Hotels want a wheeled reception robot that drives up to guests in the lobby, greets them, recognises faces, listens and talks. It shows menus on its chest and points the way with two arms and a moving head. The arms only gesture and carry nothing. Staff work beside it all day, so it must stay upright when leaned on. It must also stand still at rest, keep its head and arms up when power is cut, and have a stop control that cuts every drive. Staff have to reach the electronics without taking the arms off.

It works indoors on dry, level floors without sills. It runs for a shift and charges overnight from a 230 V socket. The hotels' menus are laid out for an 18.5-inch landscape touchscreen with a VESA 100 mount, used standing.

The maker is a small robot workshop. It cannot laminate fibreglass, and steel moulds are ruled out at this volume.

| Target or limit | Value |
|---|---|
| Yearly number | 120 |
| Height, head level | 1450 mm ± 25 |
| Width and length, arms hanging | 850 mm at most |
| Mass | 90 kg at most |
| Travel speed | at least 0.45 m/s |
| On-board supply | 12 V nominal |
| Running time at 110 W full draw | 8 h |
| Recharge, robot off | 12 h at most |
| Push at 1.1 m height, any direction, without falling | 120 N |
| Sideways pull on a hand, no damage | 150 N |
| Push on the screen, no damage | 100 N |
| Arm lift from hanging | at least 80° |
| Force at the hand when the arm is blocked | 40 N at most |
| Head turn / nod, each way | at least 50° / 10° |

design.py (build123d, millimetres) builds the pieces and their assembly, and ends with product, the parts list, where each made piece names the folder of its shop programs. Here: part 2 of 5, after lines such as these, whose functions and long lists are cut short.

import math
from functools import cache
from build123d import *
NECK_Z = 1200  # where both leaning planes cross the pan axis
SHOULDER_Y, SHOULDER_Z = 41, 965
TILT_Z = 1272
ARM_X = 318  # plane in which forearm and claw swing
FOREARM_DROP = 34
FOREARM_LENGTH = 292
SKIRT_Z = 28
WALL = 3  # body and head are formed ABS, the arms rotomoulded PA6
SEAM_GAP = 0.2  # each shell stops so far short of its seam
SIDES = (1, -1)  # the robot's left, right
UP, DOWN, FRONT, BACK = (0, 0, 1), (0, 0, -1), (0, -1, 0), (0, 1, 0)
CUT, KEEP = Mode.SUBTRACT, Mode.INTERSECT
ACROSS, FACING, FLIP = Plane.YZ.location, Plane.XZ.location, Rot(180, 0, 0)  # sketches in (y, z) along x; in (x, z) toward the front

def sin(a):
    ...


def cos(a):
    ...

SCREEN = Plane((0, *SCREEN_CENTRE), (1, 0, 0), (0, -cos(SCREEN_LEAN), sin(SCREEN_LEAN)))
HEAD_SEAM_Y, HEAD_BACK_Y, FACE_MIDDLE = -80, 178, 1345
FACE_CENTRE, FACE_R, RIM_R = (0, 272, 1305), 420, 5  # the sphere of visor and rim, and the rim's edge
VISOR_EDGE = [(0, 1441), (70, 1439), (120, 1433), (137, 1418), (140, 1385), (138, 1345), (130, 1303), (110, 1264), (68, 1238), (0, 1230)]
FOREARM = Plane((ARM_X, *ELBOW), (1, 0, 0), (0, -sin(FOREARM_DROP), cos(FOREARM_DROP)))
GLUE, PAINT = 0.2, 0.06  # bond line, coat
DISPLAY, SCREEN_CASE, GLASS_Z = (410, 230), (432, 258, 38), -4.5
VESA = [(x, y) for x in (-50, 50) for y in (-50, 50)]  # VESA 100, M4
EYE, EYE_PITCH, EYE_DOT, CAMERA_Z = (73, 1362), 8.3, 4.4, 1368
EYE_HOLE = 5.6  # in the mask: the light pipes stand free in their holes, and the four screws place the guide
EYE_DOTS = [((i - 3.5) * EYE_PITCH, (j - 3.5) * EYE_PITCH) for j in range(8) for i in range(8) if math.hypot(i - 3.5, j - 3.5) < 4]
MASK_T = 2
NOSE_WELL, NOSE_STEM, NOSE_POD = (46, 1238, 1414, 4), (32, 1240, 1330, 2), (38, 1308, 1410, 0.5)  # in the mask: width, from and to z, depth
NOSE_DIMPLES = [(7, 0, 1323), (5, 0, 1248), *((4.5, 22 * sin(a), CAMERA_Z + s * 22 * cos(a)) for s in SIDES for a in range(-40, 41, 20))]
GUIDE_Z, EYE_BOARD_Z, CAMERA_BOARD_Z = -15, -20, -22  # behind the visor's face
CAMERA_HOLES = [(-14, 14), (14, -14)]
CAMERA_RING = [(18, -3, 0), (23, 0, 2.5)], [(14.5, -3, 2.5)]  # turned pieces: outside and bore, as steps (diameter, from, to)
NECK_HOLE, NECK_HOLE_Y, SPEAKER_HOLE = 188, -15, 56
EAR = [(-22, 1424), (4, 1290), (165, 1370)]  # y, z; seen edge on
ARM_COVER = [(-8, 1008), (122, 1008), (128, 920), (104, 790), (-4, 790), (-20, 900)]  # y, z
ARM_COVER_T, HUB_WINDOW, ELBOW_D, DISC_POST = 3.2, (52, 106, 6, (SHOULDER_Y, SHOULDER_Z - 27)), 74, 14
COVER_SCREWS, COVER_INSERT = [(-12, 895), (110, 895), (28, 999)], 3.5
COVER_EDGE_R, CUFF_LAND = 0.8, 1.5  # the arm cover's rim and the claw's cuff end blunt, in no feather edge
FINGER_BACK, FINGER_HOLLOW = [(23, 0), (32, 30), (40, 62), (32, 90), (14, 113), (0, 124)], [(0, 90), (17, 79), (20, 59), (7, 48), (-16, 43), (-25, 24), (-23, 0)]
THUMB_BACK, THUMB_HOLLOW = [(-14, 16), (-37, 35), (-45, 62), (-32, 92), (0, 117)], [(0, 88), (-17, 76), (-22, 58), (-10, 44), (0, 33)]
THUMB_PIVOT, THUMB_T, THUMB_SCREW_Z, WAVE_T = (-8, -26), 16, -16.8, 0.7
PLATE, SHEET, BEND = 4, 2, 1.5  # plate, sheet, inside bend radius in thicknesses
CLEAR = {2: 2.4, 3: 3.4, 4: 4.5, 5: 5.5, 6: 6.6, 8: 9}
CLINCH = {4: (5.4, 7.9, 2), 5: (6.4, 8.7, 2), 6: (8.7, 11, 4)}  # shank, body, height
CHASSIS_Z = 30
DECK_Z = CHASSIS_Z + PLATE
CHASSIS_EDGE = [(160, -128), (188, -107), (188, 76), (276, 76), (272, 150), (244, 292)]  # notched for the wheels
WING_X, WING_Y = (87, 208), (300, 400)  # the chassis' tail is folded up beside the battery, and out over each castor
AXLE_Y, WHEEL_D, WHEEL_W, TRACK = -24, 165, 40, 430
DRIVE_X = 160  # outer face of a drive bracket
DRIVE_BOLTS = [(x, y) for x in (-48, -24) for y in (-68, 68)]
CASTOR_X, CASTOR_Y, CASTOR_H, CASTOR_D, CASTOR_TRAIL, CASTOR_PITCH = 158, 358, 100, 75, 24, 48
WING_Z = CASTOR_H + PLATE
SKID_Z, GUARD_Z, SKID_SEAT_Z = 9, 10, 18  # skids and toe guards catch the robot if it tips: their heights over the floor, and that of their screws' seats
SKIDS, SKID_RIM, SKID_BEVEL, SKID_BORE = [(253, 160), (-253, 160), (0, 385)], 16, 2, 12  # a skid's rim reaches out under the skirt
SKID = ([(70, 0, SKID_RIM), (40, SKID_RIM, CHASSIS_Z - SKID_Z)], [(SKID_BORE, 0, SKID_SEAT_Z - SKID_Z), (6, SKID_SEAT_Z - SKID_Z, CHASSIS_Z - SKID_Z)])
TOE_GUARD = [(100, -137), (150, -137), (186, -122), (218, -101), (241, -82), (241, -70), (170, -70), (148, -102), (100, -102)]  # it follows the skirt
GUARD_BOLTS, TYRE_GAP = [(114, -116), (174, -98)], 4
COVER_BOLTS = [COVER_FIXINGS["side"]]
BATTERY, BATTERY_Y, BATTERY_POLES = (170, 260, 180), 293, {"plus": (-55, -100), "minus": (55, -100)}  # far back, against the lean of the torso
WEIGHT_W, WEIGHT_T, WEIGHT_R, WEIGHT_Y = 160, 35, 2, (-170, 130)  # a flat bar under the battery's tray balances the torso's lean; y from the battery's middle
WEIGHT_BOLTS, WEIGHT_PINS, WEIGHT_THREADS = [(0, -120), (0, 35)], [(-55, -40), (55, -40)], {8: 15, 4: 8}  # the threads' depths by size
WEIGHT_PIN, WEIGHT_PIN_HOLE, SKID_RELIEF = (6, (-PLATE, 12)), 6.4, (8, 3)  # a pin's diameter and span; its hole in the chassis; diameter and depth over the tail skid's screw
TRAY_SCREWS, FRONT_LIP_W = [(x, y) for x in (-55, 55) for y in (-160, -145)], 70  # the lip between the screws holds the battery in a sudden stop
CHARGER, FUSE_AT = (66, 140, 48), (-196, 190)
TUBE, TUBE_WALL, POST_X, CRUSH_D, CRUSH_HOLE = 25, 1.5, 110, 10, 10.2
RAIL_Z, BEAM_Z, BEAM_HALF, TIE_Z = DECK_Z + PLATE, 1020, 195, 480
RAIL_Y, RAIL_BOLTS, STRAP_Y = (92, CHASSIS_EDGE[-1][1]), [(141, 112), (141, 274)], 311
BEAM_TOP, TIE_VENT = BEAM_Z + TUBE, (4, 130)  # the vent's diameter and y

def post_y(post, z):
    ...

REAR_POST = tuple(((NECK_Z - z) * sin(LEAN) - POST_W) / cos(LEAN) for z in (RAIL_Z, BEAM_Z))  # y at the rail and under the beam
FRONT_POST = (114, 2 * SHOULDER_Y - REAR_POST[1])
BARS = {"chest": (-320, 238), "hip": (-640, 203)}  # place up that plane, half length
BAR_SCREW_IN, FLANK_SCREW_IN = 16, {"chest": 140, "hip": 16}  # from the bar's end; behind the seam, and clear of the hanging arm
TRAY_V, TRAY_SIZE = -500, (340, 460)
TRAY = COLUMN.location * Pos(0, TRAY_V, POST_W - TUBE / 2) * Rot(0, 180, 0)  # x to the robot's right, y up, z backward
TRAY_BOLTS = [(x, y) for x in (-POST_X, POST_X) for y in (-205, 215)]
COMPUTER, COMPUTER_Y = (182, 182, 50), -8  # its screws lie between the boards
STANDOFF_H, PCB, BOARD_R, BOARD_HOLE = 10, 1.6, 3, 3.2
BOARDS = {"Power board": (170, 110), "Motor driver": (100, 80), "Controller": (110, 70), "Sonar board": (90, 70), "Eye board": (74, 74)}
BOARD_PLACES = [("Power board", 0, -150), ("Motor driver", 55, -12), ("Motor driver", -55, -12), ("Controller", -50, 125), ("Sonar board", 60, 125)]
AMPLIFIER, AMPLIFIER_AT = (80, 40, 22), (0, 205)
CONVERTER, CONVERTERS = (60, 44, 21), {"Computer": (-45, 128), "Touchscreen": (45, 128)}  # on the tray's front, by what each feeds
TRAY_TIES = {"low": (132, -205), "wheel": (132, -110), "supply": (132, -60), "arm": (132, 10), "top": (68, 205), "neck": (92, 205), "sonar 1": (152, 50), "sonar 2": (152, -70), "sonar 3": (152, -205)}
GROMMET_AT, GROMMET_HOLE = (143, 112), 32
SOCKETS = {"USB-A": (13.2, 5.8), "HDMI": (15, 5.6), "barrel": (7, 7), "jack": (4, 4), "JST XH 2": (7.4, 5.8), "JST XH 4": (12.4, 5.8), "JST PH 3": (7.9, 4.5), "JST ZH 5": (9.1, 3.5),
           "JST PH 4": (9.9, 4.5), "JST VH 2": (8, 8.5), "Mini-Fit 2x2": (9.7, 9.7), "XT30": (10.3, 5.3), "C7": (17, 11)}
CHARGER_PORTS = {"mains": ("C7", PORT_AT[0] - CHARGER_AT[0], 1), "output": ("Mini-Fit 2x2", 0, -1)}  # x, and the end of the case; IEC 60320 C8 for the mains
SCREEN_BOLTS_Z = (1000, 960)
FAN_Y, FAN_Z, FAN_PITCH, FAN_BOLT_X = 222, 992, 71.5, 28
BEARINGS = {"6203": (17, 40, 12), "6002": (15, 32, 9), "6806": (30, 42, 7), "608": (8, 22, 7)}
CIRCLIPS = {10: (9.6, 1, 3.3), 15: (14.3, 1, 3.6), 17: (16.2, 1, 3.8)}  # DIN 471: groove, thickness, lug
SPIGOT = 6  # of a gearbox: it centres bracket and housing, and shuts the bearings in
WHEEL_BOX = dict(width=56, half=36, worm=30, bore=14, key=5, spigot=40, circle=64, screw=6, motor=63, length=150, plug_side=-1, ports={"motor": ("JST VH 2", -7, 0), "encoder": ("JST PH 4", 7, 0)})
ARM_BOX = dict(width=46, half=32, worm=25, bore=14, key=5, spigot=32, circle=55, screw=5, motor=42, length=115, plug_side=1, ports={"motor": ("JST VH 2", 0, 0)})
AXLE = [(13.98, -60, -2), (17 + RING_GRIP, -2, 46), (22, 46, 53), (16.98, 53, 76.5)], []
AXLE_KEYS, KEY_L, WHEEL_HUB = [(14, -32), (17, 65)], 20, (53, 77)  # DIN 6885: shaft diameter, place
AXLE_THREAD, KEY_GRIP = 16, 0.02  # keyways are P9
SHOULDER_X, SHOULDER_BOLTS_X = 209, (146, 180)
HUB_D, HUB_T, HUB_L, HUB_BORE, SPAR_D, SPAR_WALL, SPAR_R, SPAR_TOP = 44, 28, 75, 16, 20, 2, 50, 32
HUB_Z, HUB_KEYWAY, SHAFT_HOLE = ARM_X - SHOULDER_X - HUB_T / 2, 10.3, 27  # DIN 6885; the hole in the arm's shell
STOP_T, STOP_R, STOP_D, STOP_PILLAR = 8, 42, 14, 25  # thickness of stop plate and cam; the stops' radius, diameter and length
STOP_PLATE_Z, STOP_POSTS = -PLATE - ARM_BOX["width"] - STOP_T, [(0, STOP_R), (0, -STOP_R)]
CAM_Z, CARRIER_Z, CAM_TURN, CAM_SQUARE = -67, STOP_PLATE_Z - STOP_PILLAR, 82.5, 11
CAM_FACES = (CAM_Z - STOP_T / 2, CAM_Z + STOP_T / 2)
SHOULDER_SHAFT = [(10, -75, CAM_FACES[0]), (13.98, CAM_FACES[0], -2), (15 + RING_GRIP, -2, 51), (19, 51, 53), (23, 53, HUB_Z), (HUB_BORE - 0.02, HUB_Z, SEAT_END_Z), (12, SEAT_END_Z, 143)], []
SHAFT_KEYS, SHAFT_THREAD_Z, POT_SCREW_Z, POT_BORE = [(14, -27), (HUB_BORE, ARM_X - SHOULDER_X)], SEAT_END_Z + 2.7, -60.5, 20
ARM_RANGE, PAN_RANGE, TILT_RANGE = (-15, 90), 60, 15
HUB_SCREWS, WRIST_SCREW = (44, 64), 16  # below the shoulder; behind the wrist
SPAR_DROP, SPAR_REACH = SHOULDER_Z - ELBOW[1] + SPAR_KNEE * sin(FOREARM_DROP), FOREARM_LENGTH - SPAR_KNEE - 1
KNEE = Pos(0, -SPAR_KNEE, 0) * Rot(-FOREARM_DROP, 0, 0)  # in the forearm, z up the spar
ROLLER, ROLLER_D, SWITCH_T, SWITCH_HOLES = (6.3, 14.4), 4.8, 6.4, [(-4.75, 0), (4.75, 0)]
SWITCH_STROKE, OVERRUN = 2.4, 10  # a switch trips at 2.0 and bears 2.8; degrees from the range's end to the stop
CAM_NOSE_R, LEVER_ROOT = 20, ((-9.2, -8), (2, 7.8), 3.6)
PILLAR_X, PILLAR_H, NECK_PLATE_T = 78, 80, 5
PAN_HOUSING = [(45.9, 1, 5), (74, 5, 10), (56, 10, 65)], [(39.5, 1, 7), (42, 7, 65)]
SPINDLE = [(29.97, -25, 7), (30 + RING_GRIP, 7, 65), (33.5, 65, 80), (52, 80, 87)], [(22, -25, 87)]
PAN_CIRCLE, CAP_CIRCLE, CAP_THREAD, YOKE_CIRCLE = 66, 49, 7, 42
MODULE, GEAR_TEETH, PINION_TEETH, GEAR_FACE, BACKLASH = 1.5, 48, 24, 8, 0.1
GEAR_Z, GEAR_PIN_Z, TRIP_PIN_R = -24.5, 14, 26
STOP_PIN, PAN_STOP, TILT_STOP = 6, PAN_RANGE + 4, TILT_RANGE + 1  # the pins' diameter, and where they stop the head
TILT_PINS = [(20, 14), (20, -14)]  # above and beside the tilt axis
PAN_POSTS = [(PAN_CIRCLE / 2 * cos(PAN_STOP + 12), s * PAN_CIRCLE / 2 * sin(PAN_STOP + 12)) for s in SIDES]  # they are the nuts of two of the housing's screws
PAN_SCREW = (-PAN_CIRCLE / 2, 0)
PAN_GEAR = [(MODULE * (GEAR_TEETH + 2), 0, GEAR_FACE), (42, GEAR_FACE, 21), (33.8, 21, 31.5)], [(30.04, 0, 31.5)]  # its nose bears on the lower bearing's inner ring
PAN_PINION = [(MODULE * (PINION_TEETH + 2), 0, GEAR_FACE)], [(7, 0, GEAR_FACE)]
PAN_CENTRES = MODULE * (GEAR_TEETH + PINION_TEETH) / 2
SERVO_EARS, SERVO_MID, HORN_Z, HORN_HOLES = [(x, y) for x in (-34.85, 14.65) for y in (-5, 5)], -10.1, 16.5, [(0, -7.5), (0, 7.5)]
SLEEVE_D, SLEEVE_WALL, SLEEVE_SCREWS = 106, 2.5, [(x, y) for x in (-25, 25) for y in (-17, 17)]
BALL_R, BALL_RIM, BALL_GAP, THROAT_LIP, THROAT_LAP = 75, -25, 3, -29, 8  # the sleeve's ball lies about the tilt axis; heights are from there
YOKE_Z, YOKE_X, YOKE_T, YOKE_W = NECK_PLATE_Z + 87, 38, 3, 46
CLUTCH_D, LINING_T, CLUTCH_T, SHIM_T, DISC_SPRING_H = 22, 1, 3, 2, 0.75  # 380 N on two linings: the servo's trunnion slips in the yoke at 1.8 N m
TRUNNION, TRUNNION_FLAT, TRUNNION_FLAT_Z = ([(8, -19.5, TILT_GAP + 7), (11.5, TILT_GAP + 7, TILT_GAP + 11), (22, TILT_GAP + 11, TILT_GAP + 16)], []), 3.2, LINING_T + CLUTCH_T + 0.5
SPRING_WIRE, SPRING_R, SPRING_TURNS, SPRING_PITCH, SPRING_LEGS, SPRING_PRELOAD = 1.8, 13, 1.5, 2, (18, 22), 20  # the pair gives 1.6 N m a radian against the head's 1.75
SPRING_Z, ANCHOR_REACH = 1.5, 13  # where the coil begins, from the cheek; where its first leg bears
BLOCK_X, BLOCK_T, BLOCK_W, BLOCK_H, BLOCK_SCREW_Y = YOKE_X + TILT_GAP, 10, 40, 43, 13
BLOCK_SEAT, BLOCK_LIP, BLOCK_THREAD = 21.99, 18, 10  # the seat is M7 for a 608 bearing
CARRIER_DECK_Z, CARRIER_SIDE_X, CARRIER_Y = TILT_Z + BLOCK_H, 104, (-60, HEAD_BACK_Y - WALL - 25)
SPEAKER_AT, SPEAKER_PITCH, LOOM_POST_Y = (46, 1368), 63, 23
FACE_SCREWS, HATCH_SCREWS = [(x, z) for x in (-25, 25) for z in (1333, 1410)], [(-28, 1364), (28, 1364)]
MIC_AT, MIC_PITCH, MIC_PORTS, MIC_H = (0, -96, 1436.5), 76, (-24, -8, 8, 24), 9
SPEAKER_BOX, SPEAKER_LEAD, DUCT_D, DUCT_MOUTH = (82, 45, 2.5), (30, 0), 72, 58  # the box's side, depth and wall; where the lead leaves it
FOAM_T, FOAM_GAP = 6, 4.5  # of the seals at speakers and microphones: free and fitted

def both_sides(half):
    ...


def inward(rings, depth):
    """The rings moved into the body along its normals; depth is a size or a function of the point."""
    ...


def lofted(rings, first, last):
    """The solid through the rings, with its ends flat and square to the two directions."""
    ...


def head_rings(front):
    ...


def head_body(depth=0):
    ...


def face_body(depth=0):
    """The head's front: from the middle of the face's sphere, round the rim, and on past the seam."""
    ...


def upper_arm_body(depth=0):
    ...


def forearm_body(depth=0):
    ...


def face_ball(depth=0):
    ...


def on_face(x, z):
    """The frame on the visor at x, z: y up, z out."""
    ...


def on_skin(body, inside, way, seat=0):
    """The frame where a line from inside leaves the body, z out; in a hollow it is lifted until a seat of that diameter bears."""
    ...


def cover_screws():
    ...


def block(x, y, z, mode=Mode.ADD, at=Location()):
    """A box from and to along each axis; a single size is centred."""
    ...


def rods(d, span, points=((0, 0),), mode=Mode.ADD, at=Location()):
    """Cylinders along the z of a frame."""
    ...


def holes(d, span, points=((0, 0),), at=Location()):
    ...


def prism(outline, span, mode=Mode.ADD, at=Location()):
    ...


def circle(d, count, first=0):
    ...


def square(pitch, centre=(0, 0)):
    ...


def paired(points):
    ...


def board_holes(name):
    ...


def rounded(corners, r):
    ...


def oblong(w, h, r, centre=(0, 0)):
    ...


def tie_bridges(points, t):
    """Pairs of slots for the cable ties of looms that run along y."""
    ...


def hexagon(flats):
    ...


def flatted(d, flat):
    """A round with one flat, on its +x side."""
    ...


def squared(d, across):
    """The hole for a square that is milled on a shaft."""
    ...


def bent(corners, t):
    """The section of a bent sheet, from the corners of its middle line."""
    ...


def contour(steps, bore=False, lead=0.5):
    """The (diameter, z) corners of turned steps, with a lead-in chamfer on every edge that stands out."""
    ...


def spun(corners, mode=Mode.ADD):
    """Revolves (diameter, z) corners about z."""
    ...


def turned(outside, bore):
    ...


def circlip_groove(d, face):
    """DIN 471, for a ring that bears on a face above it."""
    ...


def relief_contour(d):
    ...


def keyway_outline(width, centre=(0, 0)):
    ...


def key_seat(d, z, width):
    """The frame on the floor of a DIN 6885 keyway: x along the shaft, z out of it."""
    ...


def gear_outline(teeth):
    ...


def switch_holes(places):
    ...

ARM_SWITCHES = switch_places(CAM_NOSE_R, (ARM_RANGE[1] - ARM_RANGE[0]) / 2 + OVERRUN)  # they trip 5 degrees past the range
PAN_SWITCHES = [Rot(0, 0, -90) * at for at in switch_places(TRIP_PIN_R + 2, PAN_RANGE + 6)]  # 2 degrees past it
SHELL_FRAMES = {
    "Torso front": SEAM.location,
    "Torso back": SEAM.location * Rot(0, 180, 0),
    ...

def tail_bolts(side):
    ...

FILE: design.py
# ---------------------------------------------------------------- head
def visor_outline(grow=0):
    ring = both_sides([Vector(p) for p in VISOR_EDGE])
    half = [ring[k] + Vector(UP).cross(ring[k + 1] - ring[k - 1]).normalized() * grow for k in range(len(VISOR_EDGE))]
    with BuildSketch(mode=Mode.PRIVATE) as outline:
        with BuildLine():
            Spline(*half, tangents=[(1, 0), (-1, 0)])
            mirror(about=Plane.YZ)
        make_face()
    return outline.sketch


def make_head_shell():
    own = SHELL_FRAMES["Head shell"].inverse()
    with BuildPart() as shell:
        add(own * face_body())
        block(700, (NECK_Z, 1500), (SEAM_GAP, 500), KEEP)
        add(own * face_body(WALL), mode=CUT)
        prism(visor_outline(0.4), (0, 100), CUT)
        holes(NECK_HOLE, (NECK_Z, TILT_Z), [(0, NECK_HOLE_Y)], own)
        holes(3, (1445, 1460), [(x, MIC_AT[1]) for x in MIC_PORTS], own)
    return shell.part


def make_head_hatch():
    own = SHELL_FRAMES["Head hatch"].inverse()
    with BuildPart() as hatch:
        add(own * head_body())
        block(700, (NECK_Z, 1500), (SEAM_GAP, 500), KEEP)
        add(own * head_body(WALL), mode=CUT)
        holes(NECK_HOLE, (NECK_Z, TILT_Z), [(0, NECK_HOLE_Y)], own)
        holes(SPEAKER_HOLE, (-200, 200), [SPEAKER_AT], own * ACROSS)
        holes(CLEAR[5], (200, 300), HATCH_SCREWS)
    return hatch.part


def make_seam_strip():
    """Bonded into the head's front shell; the hatch slides onto it."""
    front, seam, rear = head_rings(True)[-2], *head_rings(False)[:2]
    beyond = lambda ring, reach: [p + (q - p) * (reach / abs(q.Y - p.Y)) for p, q in zip(seam, ring)]
    band = lambda reach: inward([beyond(front, reach), seam, beyond(rear, reach)], WALL + 0.3)
    with BuildPart() as strip:
        add(lofted(band(8), BACK, BACK))
        add(lofted([[p - Vector(p.X, 0, p.Z - FACE_MIDDLE).normalized() * 4.5 for p in ring] for ring in band(10)], BACK, BACK), mode=CUT)
        block(NECK_HOLE - 10, 400, (NECK_Z, TILT_Z), CUT)
    return strip.part


def make_throat(way):
    """Half of the funnel that closes the head round the neck's ball; way: -1 the front one. Its lip keeps one narrow gap at every tilt."""
    lip, sections = math.sqrt((BALL_R + BALL_GAP) ** 2 - THROAT_LIP**2), []
    for a in (0.2, *range(6, 180, 6), 179.8):
        out = Vector(cos(a), way * sin(a))
        edge = NECK_HOLE_Y * out.Y + math.sqrt((NECK_HOLE / 2) ** 2 - (NECK_HOLE_Y * out.X) ** 2)
        floor = lambda p: on_skin((face_body if p.Y < HEAD_SEAM_Y else head_body)(WALL), (p.X, p.Y, TILT_Z + 20), DOWN).position + (0, 0, GLUE - 0.05)
        under = [out * (lip + 1) + (0, 0, TILT_Z + THROAT_LIP - WALL), floor(out * (edge - 1)), floor(out * (edge + THROAT_LAP))]
        over = [under[0] - out, *under[1:]]
        sections.append(Wire.make_polygon(under + [p + (0, 0, WALL) for p in over[::-1]]))
    with BuildPart() as throat:
        loft([Face(section) for section in sections])
    return throat.part


@cache
def duct_mouth():
    """Where the left speaker's seal lies, square to the hatch's wall."""
    return on_skin(head_body(WALL), (0, *SPEAKER_AT), (1, 0, 0)) * Pos(0, 0, -FOAM_GAP - 0.5)  # the wall is dished


@cache
def make_speaker_duct():
    """Leads a speaker's sound to the ear; the hatch squeezes its seal as it slides home."""
    at, mouth = speaker_frame(1), duct_mouth()
    mouth = Plane(mouth.position, Vector(UP) - Plane(mouth).z_dir * Plane(mouth).z_dir.Z, Plane(mouth).z_dir).location
    disc = lambda d, place: place * Face(Wire.make_circle(d / 2))
    with BuildPart() as duct:
        prism(oblong(78, 78, 8), (1.5, 3.5), at=at)
        loft([disc(DUCT_D, at * Pos(0, 0, 3.5)), disc(DUCT_D, mouth)])
        loft([disc(DUCT_D - 4, at * Pos(0, 0, 1.5)), disc(DUCT_MOUTH, mouth)], mode=CUT)
        holes(3.2, (0, 4), square(SPEAKER_PITCH), at)
    return duct.part


def make_speaker_box():
    """Shuts in the back of a speaker."""
    side, depth, wall = SPEAKER_BOX
    with BuildPart() as box:
        prism(oblong(side, side, 14), (-depth, 0))
        fillet(box.edges().group_by(Axis.Z)[0], 4)
        prism(oblong(side - 2 * wall, side - 2 * wall, 14 - wall), (wall - depth, 0), CUT)
        rods(11, (-14, 0), square(SPEAKER_PITCH))
        holes(2.3, (-10, 0), square(SPEAKER_PITCH))
        holes(5, (-depth, wall - depth), [SPEAKER_LEAD])
    return box.part


def make_speaker_seal():
    return make_ring(DUCT_MOUTH, DUCT_D, (0, FOAM_T))


def make_microphone_seal():
    """Gives each microphone a passage of its own to its port in the crown."""
    with BuildPart() as seal:
        prism(oblong(62, 13, 2), (0, FOAM_T))
        holes(5, (0, FOAM_T), [(x, 0) for x in MIC_PORTS])
    return seal.part


def make_ear():
    middle = sum((Vector(p) for p in EAR), Vector()) / 3
    with BuildPart() as dish:
        prism(rounded([middle + (Vector(p) - middle) * 0.72 for p in EAR], 13), (60, 200), at=ACROSS)
        add(head_body(-1.8), mode=CUT)
    with BuildPart() as ear:
        prism(rounded(EAR, 18), (60, 200), at=ACROSS)
        add(head_body(-3.5), mode=KEEP)
        add(head_body(-GLUE / 2), mode=CUT)
        add(dish.part, mode=CUT)
        prism(Compound([oblong(44 - 5 * abs(k), 3.5, 2, (SPEAKER_AT[0], SPEAKER_AT[1] - 4 + 7 * k)) for k in range(-2, 3)]), (60, 200), CUT, ACROSS)  # sound slots
    return ear.part


VISOR_FRAME = Pos(0, FACE_CENTRE[1] - FACE_R, FACE_CENTRE[2]) * FACING


def make_visor():
    own = VISOR_FRAME.inverse()
    with BuildPart() as visor:
        prism(visor_outline(), (60, 200), at=own * FACING)
        add(own * face_ball(), mode=KEEP)
        add(own * face_ball(WALL), mode=CUT)
        holes(CAMERA_RING[0][0][0] + 0.1, (-6, 2), at=own * on_face(0, CAMERA_Z))
    return visor.part


def nose_layer(feature, depths, grow=0):
    """The outline of the well, stem or pod round the camera, between two depths under the mask's face."""
    width, low, high, _ = feature
    with BuildPart(mode=Mode.PRIVATE) as layer:
        prism(oblong(width + 2 * grow, high - low + 2 * grow, 0.4 * width + grow, (0, (low + high) / 2)), (60, 200), at=FACING)
        add(face_ball(WALL + GLUE + depths[0]), mode=KEEP)
        add(face_ball(WALL + GLUE + depths[1]), mode=CUT)
    return layer.part


def make_face_mask():
    """The black floor of the visor's rebate. It carries eyes, camera and microphones, and holds the head shell on the carrier."""
    eyes, camera = [on_face(s * EYE[0], EYE[1]) for s in SIDES], on_face(0, CAMERA_Z)
    with BuildPart() as mask:
        prism(visor_outline(3), (60, 200), at=FACING)
        add(face_ball(WALL + GLUE + MASK_T), mode=CUT)
        rods(11, (-CARRIER_Y[0], 160), FACE_SCREWS, at=FACING)
        block(MIC_PITCH + 12, (-150, MIC_AT[1] + 9), (MIC_AT[2] - 8, MIC_AT[2]))
        rods(6, (CAMERA_BOARD_Z, 0), CAMERA_HOLES, at=camera)
        for eye in eyes:
            rods(7.5, (GUIDE_Z, 0), board_holes("Eye board"), at=eye)
        add(face_ball(WALL + GLUE), mode=KEEP)
        add(nose_layer(NOSE_WELL, (MASK_T / 2, NOSE_WELL[3] + MASK_T), MASK_T))
        add(nose_layer(NOSE_WELL, (-1, NOSE_WELL[3])), mode=CUT)
        for feature in (NOSE_STEM, NOSE_POD):
            add(nose_layer(feature, (feature[3], NOSE_WELL[3] + MASK_T / 2)))
        for d, x, z in NOSE_DIMPLES:
            holes(d, (-WALL - 3.5, 0), at=on_face(x, z))
        for eye in eyes:
            holes(EYE_HOLE, (-12, 0), EYE_DOTS, eye)
            holes(2.3, (GUIDE_Z, GUIDE_Z + 7.5), board_holes("Eye board"), eye)
        holes(15, (-12, 0), at=camera)
        holes(1.7, (CAMERA_BOARD_Z, CAMERA_BOARD_Z + 13), CAMERA_HOLES, camera)
        holes(5, (-CARRIER_Y[0], 11 - CARRIER_Y[0]), FACE_SCREWS, FACING)
        holes(2.3, (MIC_AT[2] - 8, MIC_AT[2]), paired([(MIC_PITCH / 2, MIC_AT[1])]))
    return mask.part


def make_light_guide():
    with BuildPart() as guide:
        prism(oblong(*BOARDS["Eye board"], 6), (GUIDE_Z - 2, GUIDE_Z))
        add([Solid.make_cylinder(EYE_DOT / 2, -GUIDE_Z - WALL - 0.4 - (x * x + y * y) / (2 * FACE_R), Plane((x, y, GUIDE_Z))) for x, y in EYE_DOTS])
        rods(7, (EYE_BOARD_Z, GUIDE_Z), board_holes("Eye board"))
        holes(3.2, (EYE_BOARD_Z, GUIDE_Z), board_holes("Eye board"))
    return guide.part


def make_turned(profile):
    """Camera ring and the bearing spacers."""
    with BuildPart() as piece:
        turned(*profile)
    return piece.part


def make_head_carrier():
    deck, side, (front, rear) = CARRIER_DECK_Z + SHEET / 2, CARRIER_SIDE_X - SHEET / 2, CARRIER_Y
    with BuildPart() as carrier:
        prism(bent([(-side, 1412), (-side, deck), (side, deck), (side, 1412)], SHEET), (-SPEAKER_AT[0] - 43, 43 - SPEAKER_AT[0]), at=FACING)
        prism(bent([(front + SHEET / 2, 1419), (front + SHEET / 2, deck), (rear - SHEET / 2, deck), (rear - SHEET / 2, 1376)], SHEET), (-38, 38), at=ACROSS)
        prism(oblong(124, 80, 6), (CARRIER_DECK_Z, CARRIER_DECK_Z + SHEET))
        prism(oblong(40, 44, 20, (0, LOOM_POST_Y - 28)), (deck - 2, deck + 2), CUT)
        holes(CLINCH[5][0], (deck - 2, deck + 2), [(0, LOOM_POST_Y)])
        holes(CLEAR[4], (deck - 2, deck + 2), paired([(BLOCK_X + BLOCK_T / 2, s * BLOCK_SCREW_Y) for s in SIDES]))
        holes(73, (-120, 120), [SPEAKER_AT], ACROSS)
        holes(CLEAR[3], (-120, 120), square(SPEAKER_PITCH, SPEAKER_AT), ACROSS)
        holes(CLEAR[4], (50, 70), FACE_SCREWS, FACING)
        prism(oblong(30, 36, 6, (0, CAMERA_Z - 8)), (50, 70), CUT, FACING)
        holes(CLINCH[5][0], (-rear, SHEET - rear), HATCH_SCREWS, FACING)
    return carrier.part


# ---------------------------------------------------------------- neck
def make_neck_plate():
    through = (0, NECK_PLATE_T)
    with BuildPart() as plate:
        prism(oblong(2 * PILLAR_X + 24, 166, 12, (0, 33)), through)
        holes(PAN_HOUSING[0][0][0] + 0.3, through)
        prism(oblong(21, 41.4, 1, (0, PAN_CENTRES - SERVO_MID)), through, CUT)
        holes(CLEAR[6], through, paired([(PILLAR_X, FRONT_POST[1]), (PILLAR_X, REAR_POST[1])]))
        holes(4, through, [PAN_SCREW])
        holes(CLEAR[4], through, PAN_POSTS)
        holes(3, through, [(y, PAN_CENTRES - x) for x, y in SERVO_EARS])
        holes(2, through, switch_holes(PAN_SWITCHES))
    return plate.part


def make_pan_housing():
    with BuildPart() as housing:
        turned(*PAN_HOUSING)
        holes(CLEAR[4], (5, 10), [PAN_SCREW, *PAN_POSTS])
        holes(3, (65 - CAP_THREAD, 65), circle(CAP_CIRCLE, 3, 90))
    return housing.part


def make_pan_cap():
    with BuildPart() as cap:
        rods(60, (0, SHEET))
        holes(PAN_HOUSING[1][0][0], (0, SHEET))
        holes(CLEAR[3], (0, SHEET), circle(CAP_CIRCLE, 3, 90))
    return cap.part


def make_spindle():
    with BuildPart() as spindle:
        turned(*SPINDLE)
        spun(relief_contour(30), CUT)
        holes(STOP_PIN, (0, 30), [(0, GEAR_Z + GEAR_PIN_Z)], ACROSS)
        holes(4, (80, 87), circle(YOKE_CIRCLE, 4, 45))
    return spindle.part


def make_pan_gear():
    with BuildPart() as gear:
        turned(*PAN_GEAR)
        prism(gear_outline(GEAR_TEETH), (-1, 40), KEEP)
        holes(STOP_PIN, (0, 30), [(0, GEAR_PIN_Z)], ACROSS)
        holes(4, (0, GEAR_FACE), [(0, -TRIP_PIN_R)])
    return gear.part


def make_pan_pinion():
    with BuildPart() as pinion:
        turned(*PAN_PINION)
        prism(gear_outline(PINION_TEETH), (-1, 30), KEEP)
        holes(3.2, (0, GEAR_FACE), HORN_HOLES)
    return pinion.part


def make_neck_sleeve():
    """Turns with the yoke. Its skirt stands in the neck, and the head's throat runs over its ball, so that no gap closes on a finger."""
    floor, foot, skirt, inner = YOKE_Z - TILT_Z, NECK_Z - TILT_Z, SLEEVE_D / 2, BALL_R - SLEEVE_WALL
    on_ball = lambda ball, r: (r, -math.sqrt(ball**2 - r**2))
    rim = BALL_RIM + 100 * sin(TILT_STOP) / cos(TILT_STOP)
    with BuildPart() as sleeve:
        with BuildSketch(Plane.XZ):
            with BuildLine():
                bore, wall = SPINDLE[0][-1][0] / 2 + 0.3, skirt - SLEEVE_WALL
                Polyline(on_ball(inner, wall), (wall, floor), (bore, floor), (bore, floor - 3), (wall, floor - 3), (wall, foot), (skirt, foot), on_ball(BALL_R, skirt))
                RadiusArc(on_ball(BALL_R, skirt), (BALL_R, 0), -BALL_R)
                Line((BALL_R, 0), (inner, 0))
                RadiusArc((inner, 0), on_ball(inner, wall), inner)
            make_face()
        revolve(axis=Axis.Z)
        prism(Face(Wire.make_polygon([(0, BALL_RIM), (100, rim), (-100, rim)])), (-100, 100), CUT, ACROSS)
        rods(7, (floor - 9, floor), SLEEVE_SCREWS)
        holes(2.3, (floor - 9, floor), SLEEVE_SCREWS)
    return sleeve.part

def make_yoke():
    """The pins in the tilt blocks come down on the tops of its cheeks, and stop the head."""
    x, axis, (over, beside_axis) = YOKE_X - YOKE_T / 2, TILT_Z - YOKE_Z, TILT_PINS[0]
    top = axis + over * cos(TILT_STOP) - beside_axis * sin(TILT_STOP) - STOP_PIN / 2
    with BuildPart() as yoke:
        prism(bent([(-x, top), (-x, YOKE_T / 2), (x, YOKE_T / 2), (x, top)], YOKE_T), (-YOKE_W / 2, YOKE_W / 2), at=FACING)
        fillet(yoke.edges().filter_by(Axis.X).group_by(Axis.Z)[-1], 3)
        holes(24, (0, YOKE_T))
        holes(CLEAR[4], (0, YOKE_T), circle(YOKE_CIRCLE, 4, 45))
        holes(3.2, (0, YOKE_T), SLEEVE_SCREWS)
        for side in SIDES:
            holes(8.1, (-YOKE_T, 0), at=outward(side, YOKE_X, 0, axis))
            holes(CLEAR[4], (-YOKE_T, 0), [spring_anchor()], outward(side, YOKE_X, 0, axis))
    return yoke.part


def make_trunnion():
    with BuildPart() as trunnion:
        turned(*TRUNNION)
        block((TRUNNION_FLAT, 5), 10, (TRUNNION[0][0][1], TRUNNION_FLAT_Z), CUT)
        holes(3, TRUNNION[0][-1][1:], HORN_HOLES)
    return trunnion.part


def make_clutch_plate():
    """Two are keyed to the servo's trunnion, and squeeze the yoke's cheek between linings. A forced head slips here before the servo's gears are overloaded."""
    with BuildPart() as plate:
        rods(CLUTCH_D, (0, CLUTCH_T))
        prism(flatted(8.2, TRUNNION_FLAT + 0.1), (0, CLUTCH_T), CUT)
    return plate.part


def spring_seat():
    """A tilt spring in its cheek's frame, turned until the second leg lies on a stop pin."""
    x, y = TILT_PINS[0]
    return Pos(0, 0, SPRING_Z) * Rot(0, 0, math.degrees(math.atan2(y, x) - math.acos((SPRING_R + (SPRING_WIRE + STOP_PIN) / 2) / math.hypot(x, y))) - 360 * SPRING_TURNS)


def spring_anchor():
    """The screw in the cheek, on whose head the first leg lies."""
    return tuple((spring_seat() * Pos(SPRING_R + (SPRING_WIRE + CAP_HEADS[4]) / 2, -ANCHOR_REACH)).position)[:2]


def spring_path():
    coil = Edge.make_helix(SPRING_PITCH, SPRING_PITCH * SPRING_TURNS, SPRING_R)
    first, second = (Vector(UP).cross(coil @ end).normalized() * length for end, length in enumerate(SPRING_LEGS))
    return [Edge.make_line(coil @ 0 - first, coil @ 0), coil, Edge.make_line(coil @ 1, coil @ 1 + second)]


def make_tilt_spring():
    """One on each trunnion, wound against each other. They balance the top-heavy head, so that it stays where it is without power."""
    with BuildPart() as spring:
        path = spring_path()
        with BuildSketch(Plane(path[0] @ 0, z_dir=path[0] % 0)):
            Circle(SPRING_WIRE / 2)
        sweep(path=Wire(path))
    return spring.part


def make_tilt_block():
    with BuildPart() as bearer:
        with BuildSketch():
            Circle(BLOCK_W / 2)
            Rectangle(BLOCK_H, BLOCK_W, align=(Align.MIN, Align.CENTER))
        extrude(amount=BLOCK_T)
        spun([(0, 0), (23, 0), (BLOCK_SEAT, 0.5), (BLOCK_SEAT, 7), (BLOCK_LIP, 7), (BLOCK_LIP, BLOCK_T), (0, BLOCK_T)], CUT)
        holes(3, (0, BLOCK_T), [(-x, y) for x, y in SERVO_EARS])
        holes(STOP_PIN, (0, BLOCK_T), TILT_PINS)
        holes(4, (BLOCK_H - BLOCK_THREAD, BLOCK_H), paired([(BLOCK_SCREW_Y, BLOCK_T / 2)]), ACROSS)
    return bearer.part


# ---------------------------------------------------------------- arms (the left one; the right is its mirror image)
HUB_POSTS = [(SHOULDER_Y, SHOULDER_Z - drop) for drop in HUB_SCREWS]


@cache
def make_upper_arm():
    with BuildPart() as arm:
        add(upper_arm_body())
        holes(ELBOW_D, (4, 100), at=FOREARM.location * FACING)
        add(upper_arm_body(WALL), mode=CUT)
        prism(oblong(*HUB_WINDOW), (ARM_X, 400), CUT, ACROSS)
        for at in cover_screws():
            holes(COVER_INSERT, (-5, 1), at=at)
        holes(SHAFT_HOLE, (260, 290), [(SHOULDER_Y, SHOULDER_Z)], ACROSS)
        holes(DISC_POST + 0.5, (260, 290), HUB_POSTS, ACROSS)
        holes(SPAR_D + 3, (690, 740), [(ARM_X, SHOULDER_Y)])
    return arm.part


@cache
def make_arm_cover():
    with BuildPart() as cover:
        prism(rounded(ARM_COVER, 32), (ARM_X, 400), at=ACROSS)
        add(upper_arm_body(-ARM_COVER_T), mode=KEEP)
        add(upper_arm_body(-0.1), mode=CUT)
        underside = cover.faces().sort_by(SortBy.AREA)[-2:].sort_by(Axis.X)[0]
        fillet(underside.edges(), COVER_EDGE_R)
        for at in cover_screws():
            holes(2.9, (-1, 5), at=at)
            holes(5.2, (ARM_COVER_T / 2, 5), at=at)
    return cover.part


def make_shoulder_disc():
    """The dark disc that closes the gap between arm and flank; its two posts hold the shell on the hub."""
    hub_face = ARM_X - HUB_T / 2
    with BuildPart() as disc:
        rods(104, (269, 285), [(SHOULDER_Y, SHOULDER_Z)], at=ACROSS)
        prism(oblong(36, 60, 18, (SHOULDER_Y, SHOULDER_Z - 50)), (269, 285), at=ACROSS)
        add(upper_arm_body(-GLUE), mode=CUT)
        rods(DISC_POST, (269, hub_face), HUB_POSTS, at=ACROSS)
        holes(SHAFT_HOLE, (260, 290), [(SHOULDER_Y, SHOULDER_Z)], ACROSS)
        holes(5, (hub_face - 13, hub_face), HUB_POSTS, ACROSS)
    return disc.part


@cache
def forearm_moulding(depth=0):
    with BuildPart(mode=Mode.PRIVATE) as body:
        add(forearm_body(depth))
        block(200, (depth - FOREARM_LENGTH, -5 - depth), 200, KEEP)
    return body.part


@cache
def make_forearm():
    wrist = FOREARM_LENGTH
    with BuildPart() as forearm:
        add(forearm_moulding())
        holes(ELBOW_D - 14, (0, 20), at=FACING)
        add(forearm_moulding(WALL), mode=CUT)
        holes(SPAR_D + 0.4, (wrist - 10, wrist), at=FACING)
        holes(SPAR_D + 8, (0, 80), at=KNEE)
        holes(8.5, (-40, -12), [(WRIST_SCREW - wrist, 0)], ACROSS)
    return forearm.part


def prong(back, hollow):
    with BuildSketch(mode=Mode.PRIVATE) as outline:
        with BuildLine():
            outer, inner = Spline(*[(x, -s) for x, s in back]), Spline(*[(x, -s) for x, s in hollow])
            Line(outer @ 1, inner @ 0)
            Line(inner @ 1, outer @ 0)
        make_face()
        fillet([v for v in outline.vertices() if v.Y < -60], 3)
    return outline.sketch


@cache
def make_claw():
    with BuildPart() as claw:
        prism(prong(FINGER_BACK, FINGER_HOLLOW), (-19, 17))
        fillet([e for z in (0, -1) for e in claw.edges().group_by(Axis.Z)[z] if e.center().Y < -1], 2.5)
        cuff = [(CUFF_LAND, 47, 53, 13, -6), (8, 45, 42, 11, -3), (20, 42, 33, 9, -1)]
        sections = [FACING * Pos(0, 0, s) * oblong(w, h, r, (0, z)) for s, w, h, r, z in cuff]
        loft(sections)
        extrude(sections[0], CUFF_LAND, dir=BACK)
        rods(SPAR_D - 2 * SPAR_WALL - 0.4, (-30, 0), at=FACING)
        block((-40, 5), (-52, -3), (-THUMB_T / 2 - WAVE_T, THUMB_T / 2), CUT)
        holes(3.1, (-30, 15.8), [THUMB_PIVOT])
        holes(8.5, (-30, THUMB_SCREW_Z), [THUMB_PIVOT])
        holes(3.1, (-10, 10), [(WRIST_SCREW, 0)], ACROSS)
    return claw.part


def make_thumb():
    with BuildPart() as thumb:
        prism(prong(THUMB_BACK, THUMB_HOLLOW), (-THUMB_T / 2, THUMB_T / 2))
        fillet([e for z in (0, -1) for e in thumb.edges().group_by(Axis.Z)[z] if e.center().Y < -35], 2)
        rods(24, (-THUMB_T / 2, THUMB_T / 2), [THUMB_PIVOT])
        holes(4.2, (-10, 10), [THUMB_PIVOT])
    return thumb.part


def make_arm_spar():
    knee, run = Vector(0, 0, -SPAR_DROP), Vector(0, -cos(FOREARM_DROP), -sin(FOREARM_DROP))
    with BuildPart() as spar:
        with BuildLine():
            FilletPolyline((0, 0, -SPAR_TOP), knee, knee + run * SPAR_REACH, radius=SPAR_R)
        with BuildSketch(Plane.XY.offset(-SPAR_TOP)):
            Circle(SPAR_D / 2)
            Circle(SPAR_D / 2 - SPAR_WALL, mode=CUT)
        sweep()
        wrist = knee + run * (SPAR_REACH + 1 - WRIST_SCREW)
        holes(4.2, (-15, 15), [*((0, -drop) for drop in HUB_SCREWS), (wrist.Y, wrist.Z)], ACROSS)
    return spar.part


def make_arm_hub():
    with BuildPart() as hub:
        with BuildSketch():
            Circle(HUB_D / 2)
            Rectangle(HUB_L, HUB_D, align=(Align.MAX, Align.CENTER))
        extrude(amount=HUB_T)
        spun([(0, 0), *contour([(HUB_BORE, 0, HUB_T)], True), (0, HUB_T)], CUT)
        block((0, HUB_KEYWAY), 5, (0, HUB_T), CUT)
        holes(SPAR_D + 0.1, (-HUB_L, -SPAR_TOP), [(0, HUB_T / 2)], ACROSS)
        chamfer(hub.faces().sort_by(Axis.X)[0].edges().filter_by(GeomType.CIRCLE), 0.5)
        holes(4.2, (0, HUB_T), [(-drop, 0) for drop in HUB_SCREWS])
    return hub.part


# ---------------------------------------------------------------- shoulder and wheel units
def outward(side, x, y, z):
    """The frame on an axis across the robot: z outward, x up."""
    return Plane((side * x, y, z), UP, (side, 0, 0)).location


def make_housing(profile, box):
    with BuildPart() as housing:
        turned(*profile)
        holes(CLEAR[box["screw"]], (0, 7), circle(box["circle"], 4, 45))
    return housing.part


def gearbox_face(box, at):
    holes(box["spigot"] + 0.2, (-PLATE, 0), at=at)
    holes(CLEAR[box["screw"]], (-PLATE, 0), circle(box["circle"], 4, 45), at)


def make_shoulder_shaft():
    """Hub, cam and angle sensor are all fast to it; what slips when the arm is forced is the limiter inside the gearbox."""
    first = SHOULDER_SHAFT[0][0][1]
    with BuildPart() as shaft:
        turned(*SHOULDER_SHAFT)
        spun(relief_contour(15), CUT)
        circlip_groove(15, SPIGOT - PLATE)
        circlip_groove(10, CAM_FACES[0])
        for d, z in SHAFT_KEYS:
            prism(keyway_outline(5), (0, 5), CUT, key_seat(d, z, 5))
        for turn in range(0, 360, 90):
            block((CAM_SQUARE / 2, 10), 20, CAM_FACES, CUT, Rot(0, 0, turn))
        holes(6.05, (first, first + POT_BORE))
        holes(3, (0, 8), [(0, POT_SCREW_Z)], ACROSS)
    return shaft.part


def make_limit_cam():
    """Its nose trips the limit switches, and a little further on its finger meets the rubber stops."""
    width = 2 * STOP_R * cos((ARM_RANGE[1] - ARM_RANGE[0]) / 2 + OVERRUN) - STOP_D
    with BuildPart() as cam:
        with BuildSketch(Plane.XY.offset(-STOP_T / 2).rotated((0, 0, CAM_TURN))) as outline:
            Rectangle(STOP_R + 3, width, align=(Align.MIN, Align.CENTER))
            fillet(outline.vertices().group_by(Axis.X)[-1], 4)
            Circle(width / 2)
            add(oblong(CAM_NOSE_R, 4, 2, (-CAM_NOSE_R / 2, 0)))
        extrude(amount=STOP_T)
        prism(squared(ARM_BOX["bore"], CAM_SQUARE), (-STOP_T, STOP_T), CUT)
    return cam.part


def make_stop_plate():
    """Centred on the gearbox's inner spigot; its two pillars are the arm's stops and carry the sensors."""
    with BuildPart() as plate:
        prism(rounded([(36, -10), (36, 10), (7, STOP_R + 9), (-7, STOP_R + 9), (-36, 10), (-36, -10), (-7, -STOP_R - 9), (7, -STOP_R - 9)], 8), (0, STOP_T))
        holes(ARM_BOX["spigot"] + 0.2, (0, STOP_T))
        holes(CLEAR[5], (0, STOP_T), circle(ARM_BOX["circle"], 4))
        holes(6, (0, STOP_T), STOP_POSTS)
    return plate.part


def make_sensor_carrier():
    end, post = STOP_R + 8, CAM_Z - CARRIER_Z - SWITCH_T / 2
    with BuildPart() as carrier:
        prism(rounded([(-10, -end), (10, -end), (38, -26), (38, 26), (10, end), (-10, end)], 8), (-3, 0))
        for s, at in zip(SIDES, ARM_SWITCHES):
            block(18, 7, (0, s * post), at=at)
        holes(1.7, (-3, post), switch_holes(ARM_SWITCHES))
        holes(CLEAR[6], (-3, 0), STOP_POSTS)
        holes(7.3, (-3, 0))
    return carrier.part


def make_shoulder_bracket():
    top, beam = BEAM_TOP - SHOULDER_Z + PLATE / 2, REAR_POST[1] - SHOULDER_Y
    half = beam + 15
    with BuildPart() as bracket:
        prism(bent([(-77, top), (-PLATE / 2, top), (-PLATE / 2, -45)], PLATE), (-half, half), at=FACING)
        prism(rounded([(-half, 120), (-half, 35), (-32, -38), (32, -38), (half, 35), (half, 120)], 12), (-90, 10), KEEP, ACROSS)
        gearbox_face(ARM_BOX, outward(1, 0, 0, 0))
        holes(CLEAR[6], (top - 3, top + 3), [(x - SHOULDER_X, s * beam) for x in SHOULDER_BOLTS_X for s in SIDES])
    return bracket.part


def make_axle():
    end = AXLE[0][-1][2]
    with BuildPart() as axle:
        turned(*AXLE)
        spun(relief_contour(17), CUT)
        circlip_groove(17, SPIGOT - PLATE)
        for d, z in AXLE_KEYS:
            prism(keyway_outline(5), (0, 5), CUT, key_seat(d, z, 5))
        holes(6, (end - AXLE_THREAD, end))
    return axle.part


def make_drive_bracket():
    axis = WHEEL_D / 2 - DECK_Z
    with BuildPart() as bracket:
        prism(bent([(-62, PLATE / 2), (-PLATE / 2, PLATE / 2), (-PLATE / 2, axis + 50)], PLATE), (-80, 80), at=FACING)
        prism(rounded([(-80, -30), (80, -30), (80, 30), (34, axis + 42), (-34, axis + 42), (-80, 30)], 12), (-70, 10), KEEP, ACROSS)
        gearbox_face(WHEEL_BOX, outward(1, 0, 0, axis))
        holes(CLEAR[6], (0, PLATE), DRIVE_BOLTS)
    return bracket.part


# ---------------------------------------------------------------- chassis
def shifted(points, dx, dy):
    return [(x + dx, y + dy) for x, y in points]


CHASSIS_NUTS, CASTOR_NUTS = paired(shifted(DRIVE_BOLTS, DRIVE_X, AXLE_Y)), paired(square(CASTOR_PITCH, (CASTOR_X, CASTOR_Y)))
SKID_BOLTS = SKIDS + paired(GUARD_BOLTS)
FUSE_SCREWS = shifted([(0, -38), (0, 38)], *FUSE_AT)
OVER_TAIL_SKID = shifted(SKIDS[2:], 0, -BATTERY_Y)


def make_chassis():
    through, wing = (0, PLATE), (CASTOR_H - CHASSIS_Z, WING_Z - CHASSIS_Z)
    neck = WING_X[0] - BEND * PLATE
    edge = [*CHASSIS_EDGE, (neck, CHASSIS_EDGE[-1][1]), (neck, CASTOR_Y)]
    fold = [(WING_X[0] + PLATE / 2, PLATE / 2), (WING_X[0] + PLATE / 2, sum(wing) / 2), (WING_X[1], sum(wing) / 2)]
    with BuildPart() as chassis:
        prism(bent([(-x, z) for x, z in fold[::-1]] + fold, PLATE), (-WING_Y[1], -WING_Y[0]), at=FACING)
        fillet([e for k in (0, -1) for e in chassis.edges().filter_by(Axis.Z).group_by(Axis.X)[k]], 10)
        prism(rounded(edge + [(-x, y) for x, y in edge[::-1]], 6), through)
        holes(CLINCH[6][0], through, CHASSIS_NUTS)
        holes(CLEAR[8], through, paired(RAIL_BOLTS) + shifted(WEIGHT_BOLTS, 0, BATTERY_Y))
        holes(WEIGHT_PIN_HOLE, through, shifted(WEIGHT_PINS, 0, BATTERY_Y))
        holes(CLINCH[5][0], through, paired(COVER_BOLTS))
        holes(5, through, SKID_BOLTS)
        holes(4, through, FUSE_SCREWS)
        holes(CLINCH[6][0], wing, CASTOR_NUTS)
        holes(CLEAR[6], wing, paired([(POST_X, STRAP_Y)]))
        holes(5, wing, paired(tail_bolts(1)))
    return chassis.part


@cache
def make_toe_guard():
    """The front skid. It reaches across the tread, so that no toe gets to the wheel, and its square nose stops at a sill and doesn't ride up on it."""
    with BuildPart() as guard:
        prism(rounded(TOE_GUARD, 5), (GUARD_Z, CHASSIS_Z))
        chamfer(guard.edges().group_by(Axis.Z)[0], 1)
        prism(Face(Wire.make_polygon([(0, CHASSIS_EDGE[0][1]), *CHASSIS_EDGE[:3], (300, 0), (300, -200), (0, -200)])), (SKIRT_Z - 2, CHASSIS_Z), CUT)
        holes(WHEEL_D + 2 * TYRE_GAP, ((TRACK - WHEEL_W) / 2 - TYRE_GAP, 300), [(AXLE_Y, WHEEL_D / 2)], ACROSS)
        holes(CLEAR[5], (GUARD_Z, CHASSIS_Z), GUARD_BOLTS)
        holes(SKID_BORE, (GUARD_Z, SKID_SEAT_Z), GUARD_BOLTS)
    return guard.part


def make_skid():
    with BuildPart() as skid:
        turned(*SKID)
        d = SKID[0][0][0]
        spun([(d - 2 * SKID_BEVEL, 0), (d, 0), (d, SKID_BEVEL)], CUT)
    return skid.part


def make_counterweight():
    with BuildPart() as weight:
        block(WEIGHT_W, WEIGHT_Y, (0, WEIGHT_T))
        fillet(weight.edges().filter_by(Axis.Y), WEIGHT_R)
        holes(8, (0, WEIGHT_THREADS[8]), WEIGHT_BOLTS)
        holes(*WEIGHT_PIN, WEIGHT_PINS)
        holes(SKID_RELIEF[0], (0, SKID_RELIEF[1]), OVER_TAIL_SKID)
        holes(4, (WEIGHT_T - WEIGHT_THREADS[4], WEIGHT_T), TRAY_SCREWS)
    return weight.part


def make_battery_tray():
    x, y, mid = BATTERY[0] / 2 + 2, BATTERY[1] / 2 + 2, SHEET / 2
    with BuildPart() as tray:
        prism(bent([(-x, 20), (-x, mid), (x, mid), (x, 20)], SHEET), (5, 120), at=FACING)
        prism(bent([(WEIGHT_Y[0], mid), (y, mid), (y, 20)], SHEET), (-70, 70), at=ACROSS)
        block(FRONT_LIP_W + 4 * SHEET, (WEIGHT_Y[0], 4 * SHEET - y), (0, SHEET), CUT)
        prism(bent([(-y, 20), (-y, mid), (0, mid)], SHEET), (-FRONT_LIP_W / 2, FRONT_LIP_W / 2), at=ACROSS)
        holes(CLEAR[4], (0, SHEET), TRAY_SCREWS)
    return tray.part


def make_battery_strap():
    with BuildPart() as strap:
        prism(bent([(-17, 16), (-17, SHEET / 2), (17, SHEET / 2), (17, 16)], SHEET), (-POST_X - 12, POST_X + 12), at=ACROSS)
        holes(CLEAR[6], (0, SHEET), paired([(POST_X, 0)]))
    return strap.part


# ---------------------------------------------------------------- column, MIG welded in a jig
def tube(span, at):
    with BuildSketch(mode=Mode.PRIVATE) as section:
        RectangleRounded(TUBE, TUBE, 2 * TUBE_WALL)
        RectangleRounded(TUBE - 2 * TUBE_WALL, TUBE - 2 * TUBE_WALL, TUBE_WALL, mode=CUT)
    prism(section.sketch, span, at=at)


def post_lean(post):
    return math.degrees(math.atan2(post[0] - post[1], BEAM_Z - RAIL_Z))


def post_frame(post, x=0):
    return Pos(x, post[0], RAIL_Z) * Rot(post_lean(post), 0, 0)


def make_post(post):
    own = post_frame(post).inverse()
    with BuildPart() as upright:
        tube((-20, 1100), Location())
        block(100, 900, (RAIL_Z, BEAM_Z), KEEP, own)
        if post == FRONT_POST:
            holes(CRUSH_HOLE, (-20, 20), [(post_y(post, z), z) for z in SCREEN_BOLTS_Z], own * ACROSS)
        else:
            holes(CRUSH_HOLE, (-30, 5), [(0, y) for _, y in TRAY_BOLTS[:2]], own * TRAY)
    return upright.part


def make_side_tie():
    with BuildPart() as tie:
        tube((-300, 0), FACING)
        block(60, (-200, TUBE / 2), (0, 900), CUT, Pos(0, 0, -TIE_Z) * post_frame(FRONT_POST))
        block(60, (-TUBE / 2, 200), (0, 900), CUT, Pos(0, 0, -TIE_Z) * post_frame(REAR_POST))
        holes(TIE_VENT[0], (-20, 0), [(0, TIE_VENT[1])])
    return tie.part


BEAM_BOLTS = paired([(x, 0) for x in (FAN_BOLT_X, PILLAR_X, *SHOULDER_BOLTS_X)])


def make_crush_sleeve(screw):
    """Welded through a tube, where a bolt would squeeze it."""
    return make_ring(screw + 1, CRUSH_D, (-TUBE / 2, TUBE / 2))


def make_shoulder_beam():
    with BuildPart() as beam:
        tube((-BEAM_HALF, BEAM_HALF), ACROSS)
        holes(CRUSH_HOLE, (-20, 20), BEAM_BOLTS)
    return beam.part


def make_bar(where):
    half = BARS[where][1]
    with BuildPart() as bar:
        tube((-half, half), ACROSS)
        holes(CRUSH_HOLE, (-20, 20), paired([(half - BAR_SCREW_IN, 0)]))
    return bar.part


def make_foot_rail():
    with BuildPart() as rail:
        prism(rounded([(91, RAIL_Y[0]), (156, RAIL_Y[0]), (156, RAIL_Y[1]), (91, RAIL_Y[1])], 6), (-PLATE / 2, PLATE / 2))
        holes(CLEAR[8], (-PLATE, PLATE), RAIL_BOLTS)
    return rail.part


def make_screen_bracket():
    x, web = POST_X - TUBE / 2 - SHEET / 2, GLASS_Z - SCREEN_CASE[2] - SHEET / 2
    upper, lower = [tuple(SCREEN.to_local_coords(Vector(0, post_y(FRONT_POST, z), z)))[1:] for z in SCREEN_BOLTS_Z]
    with BuildPart() as bracket:
        prism(bent([(-x, -220), (-x, web), (x, web), (x, -220)], SHEET), (-130, 70), at=FACING)
        prism(rounded([(-70, 0), (-70, -75), (lower[0] - 6, lower[1] - 11), (lower[0] + 6, lower[1] - 11), (upper[0] + 15, upper[1]), (90, -100), (90, 0)], 8), (-120, 120), KEEP, ACROSS)
        holes(CLINCH[5][0], (-120, 120), [upper, lower], ACROSS)
        holes(CLEAR[4], (web - 2, web + 2), VESA)
    return bracket.part


def tray_standoffs():
    return [p for name, x, y in BOARD_PLACES for p in shifted(board_holes(name), x, y)]


def module_ears(size):
    return paired([(size[0] / 2 + 6, 0)])


AMPLIFIER_SCREWS = shifted(module_ears(AMPLIFIER), *AMPLIFIER_AT)
CONVERTER_SCREWS = [p for at in CONVERTERS.values() for p in shifted(module_ears(CONVERTER), *at)]


def make_electronics_tray():
    x, through = TRAY_SIZE[0] / 2 - SHEET / 2, (0, SHEET)
    with BuildPart() as tray:
        prism(bent([(-x, -16), (-x, SHEET / 2), (x, SHEET / 2), (x, -16)], SHEET), (-TRAY_SIZE[1] / 2, TRAY_SIZE[1] / 2), at=FACING)
        holes(CLEAR[5], through, TRAY_BOLTS)
        holes(CLEAR[4], through, shifted(VESA, 0, COMPUTER_Y))
        holes(4.2, through, tray_standoffs())
        holes(CLEAR[3], through, AMPLIFIER_SCREWS + CONVERTER_SCREWS)
        holes(GROMMET_HOLE, through, paired([GROMMET_AT]))
        tie_bridges(paired(TRAY_TIES.values()), SHEET)
    return tray.part


def make_fan_bracket():
    top, wall, through = BEAM_TOP + SHEET / 2, FAN_Y - SHEET / 2, (-FAN_Y - 1, 5 - FAN_Y)
    with BuildPart() as bracket:
        prism(bent([(REAR_POST[1] - 14, top), (wall, top), (wall, FAN_Z - 45)], SHEET), (-45, 45), at=ACROSS)
        holes(CLEAR[6], (top - 2, top + 2), paired([(FAN_BOLT_X, REAR_POST[1])]))
        holes(76, through, [(0, FAN_Z)], FACING)
        holes(CLINCH[4][0], through, square(FAN_PITCH, (0, FAN_Z)), FACING)
    return bracket.part


def make_board(name):
    with BuildPart() as board:
        prism(oblong(*BOARDS[name], BOARD_R), (0, PCB))
        holes(BOARD_HOLE, (0, PCB), board_holes(name))
    return board.part


# ---------------------------------------------------------------- standard parts
CAP_HEADS = {2: 3.8, 3: 5.5, 4: 7, 5: 8.5, 6: 10, 8: 13}  # ISO 4762
BUTTON_HEADS = {2.5: 4.7, 3: 5.7, 4: 7.6, 5: 9.5, 6: 10.5, 8: 14}  # ISO 7380
LOCK_NUTS = {3: (5.5, 2.4, 4), 4: (7, 3.2, 5), 5: (8, 4.7, 6.2), 6: (10, 5.2, 7), 8: (13, 6.8, 9.2), 12: (18, 10.8, 14.4)}  # about ISO 7040: flats, hexagon, height


def make_cap_screw(d, length):
    with BuildPart() as screw:
        spun([(0, -length), (0.78 * d, -length), (d, 0.12 * d - length), (d, 0), (CAP_HEADS[d], 0), (CAP_HEADS[d], 0.9 * d), (0.9 * CAP_HEADS[d], d), (0, d)])
        prism(hexagon(0.8 * d), (0.45 * d, d), CUT)
    return screw.part


def make_button_screw(d, length):
    head = BUTTON_HEADS[d]
    with BuildPart() as screw:
        spun([(0, -length), (0.78 * d, -length), (d, 0.12 * d - length), (d, 0), (head, 0), (head, 0.08 * d), (0.9 * head, 0.22 * d), (0.42 * head, 0.55 * d), (0, 0.55 * d)])
        prism(hexagon(0.6 * d), (0.2 * d, d), CUT)
    return screw.part


def make_tapping_screw(d, length):
    with BuildPart() as screw:
        spun([(0, -length), (0.2 * d, -length), (d, 0.8 * d - length), (d, 0), (1.9 * d, 0), (1.9 * d, 0.48 * d), (1.25 * d, 0.83 * d), (0, 0.83 * d)])
    return screw.part


def make_pin(d, span):
    """Set screws, threaded rods and dowels."""
    with BuildPart() as pin:
        rods(d, span)
        chamfer(pin.edges().filter_by(GeomType.CIRCLE), 0.1 * d)
    return pin.part


def make_ring(bore, d, span):
    with BuildPart() as ring:
        rods(d, span)
        holes(bore, span)
    return ring.part


def make_lock_nut(d):
    flats, high, whole = LOCK_NUTS[d]
    with BuildPart() as nut:
        prism(hexagon(flats), (0, high))
        spun([(0, high), (0.94 * flats, high), (0.8 * flats, whole), (0, whole)])
        holes(d, (0, whole))
    return nut.part


def make_nut(d, flats, high):
    with BuildPart() as nut:
        prism(hexagon(flats), (0, high))
        holes(d, (0, high))
    return nut.part


def make_clinch_nut(d):
    shank, body, high = CLINCH[d]
    with BuildPart() as nut:
        spun([(d, -0.9), (shank, -0.9), (shank, 0), (body, 0), (body, high), (d, high)])
    return nut.part


def make_pillar(d, flats, high, stud=0):
    with BuildPart() as pillar:
        prism(hexagon(flats), (0, high))
        holes(d, (high - 2.5 * d, high))
        if stud:
            rods(d, (-stud, 0))
        else:
            holes(d, (0, 2.5 * d))
    return pillar.part

def make_bearing_ring(name, outer):
    bore, d, width = BEARINGS[name]
    race = bore + 0.32 * (d - bore)
    return make_ring(race + 0.5, d, (0, width)) if outer else make_ring(bore, race, (0, width))


def make_circlip(d):
    groove, t, lug = CIRCLIPS[d]
    with BuildPart() as clip:
        rods(groove + 1.1 * lug, (-t, 0))
        block((-groove / 2 - lug + 0.8, 0), 9, (-t, 0))
        holes(groove, (-t, 0))
        block((-d, 0), 2, (-t, 0), CUT)
        holes(1.5, (-t, 0), [(0.7 - groove / 2 - lug / 2, s * 2.8) for s in SIDES])
    return clip.part


def make_key(width):
    with BuildPart() as key:
        prism(oblong(KEY_L, width, width / 2), (0, width))
    return key.part


# ---------------------------------------------------------------- bought units
def sockets(ports, face):
    for kind, x, y in ports.values():
        block(*SOCKETS[kind], (-9, 0), CUT, face * Pos(x, y))


def plug_face(box):
    """The top of the socket block on a gearmotor's end cap."""
    return Plane((box["half"] + box["length"] - 12, box["worm"] + box["plug_side"] * (box["motor"] / 2 - 3), 0), UP, (0, box["plug_side"], 0)).location


def charger_socket(port):
    _, x, end = CHARGER_PORTS[port]
    return Plane((x, end * CHARGER[1] / 2, CHARGER[2] / 2), (1, 0, 0), (0, end, 0)).location


SCREEN_BACK = Pos(0, 0, -SCREEN_CASE[2]) * Rot(0, 180, 0)
SERVO_SOCKET = Plane((SERVO_MID - 20.2, 0, -22), BACK, (-1, 0, 0)).location


def make_gearmotor(box):
    """A worm box about z, alike on both faces, with its motor along +x."""
    w, half, worm, motor = box["width"] / 2, box["half"], box["worm"], box["motor"]
    with BuildPart() as case:
        prism(oblong(2 * half, 2 * half, 12), (-w, w))
        rods(1.5 * worm, (-half - 2, half + 6), [(worm, 0)], at=ACROSS)
        rods(motor - 10, (half, half + 14), [(worm, 0)], at=ACROSS)
        rods(motor, (half + 10, half + box["length"] - 24), [(worm, 0)], at=ACROSS)
        rods(motor - 12, (half + 10, half + box["length"]), [(worm, 0)], at=ACROSS)
        block(14 * len(box["ports"]) + 2, 16, (-16, 0), at=plug_face(box))
        sockets(box["ports"], plug_face(box))
        rods(box["spigot"] - 0.04, (-w - SPIGOT, w + SPIGOT))
        holes(box["bore"] + 10.2, (-w, w))
        for s in SIDES:
            holes(box["spigot"] - 6, (s * w, s * (w + SPIGOT)))
            holes(box["screw"], (s * (w - 12), s * w), circle(box["circle"], 4, 45))
    return case.part
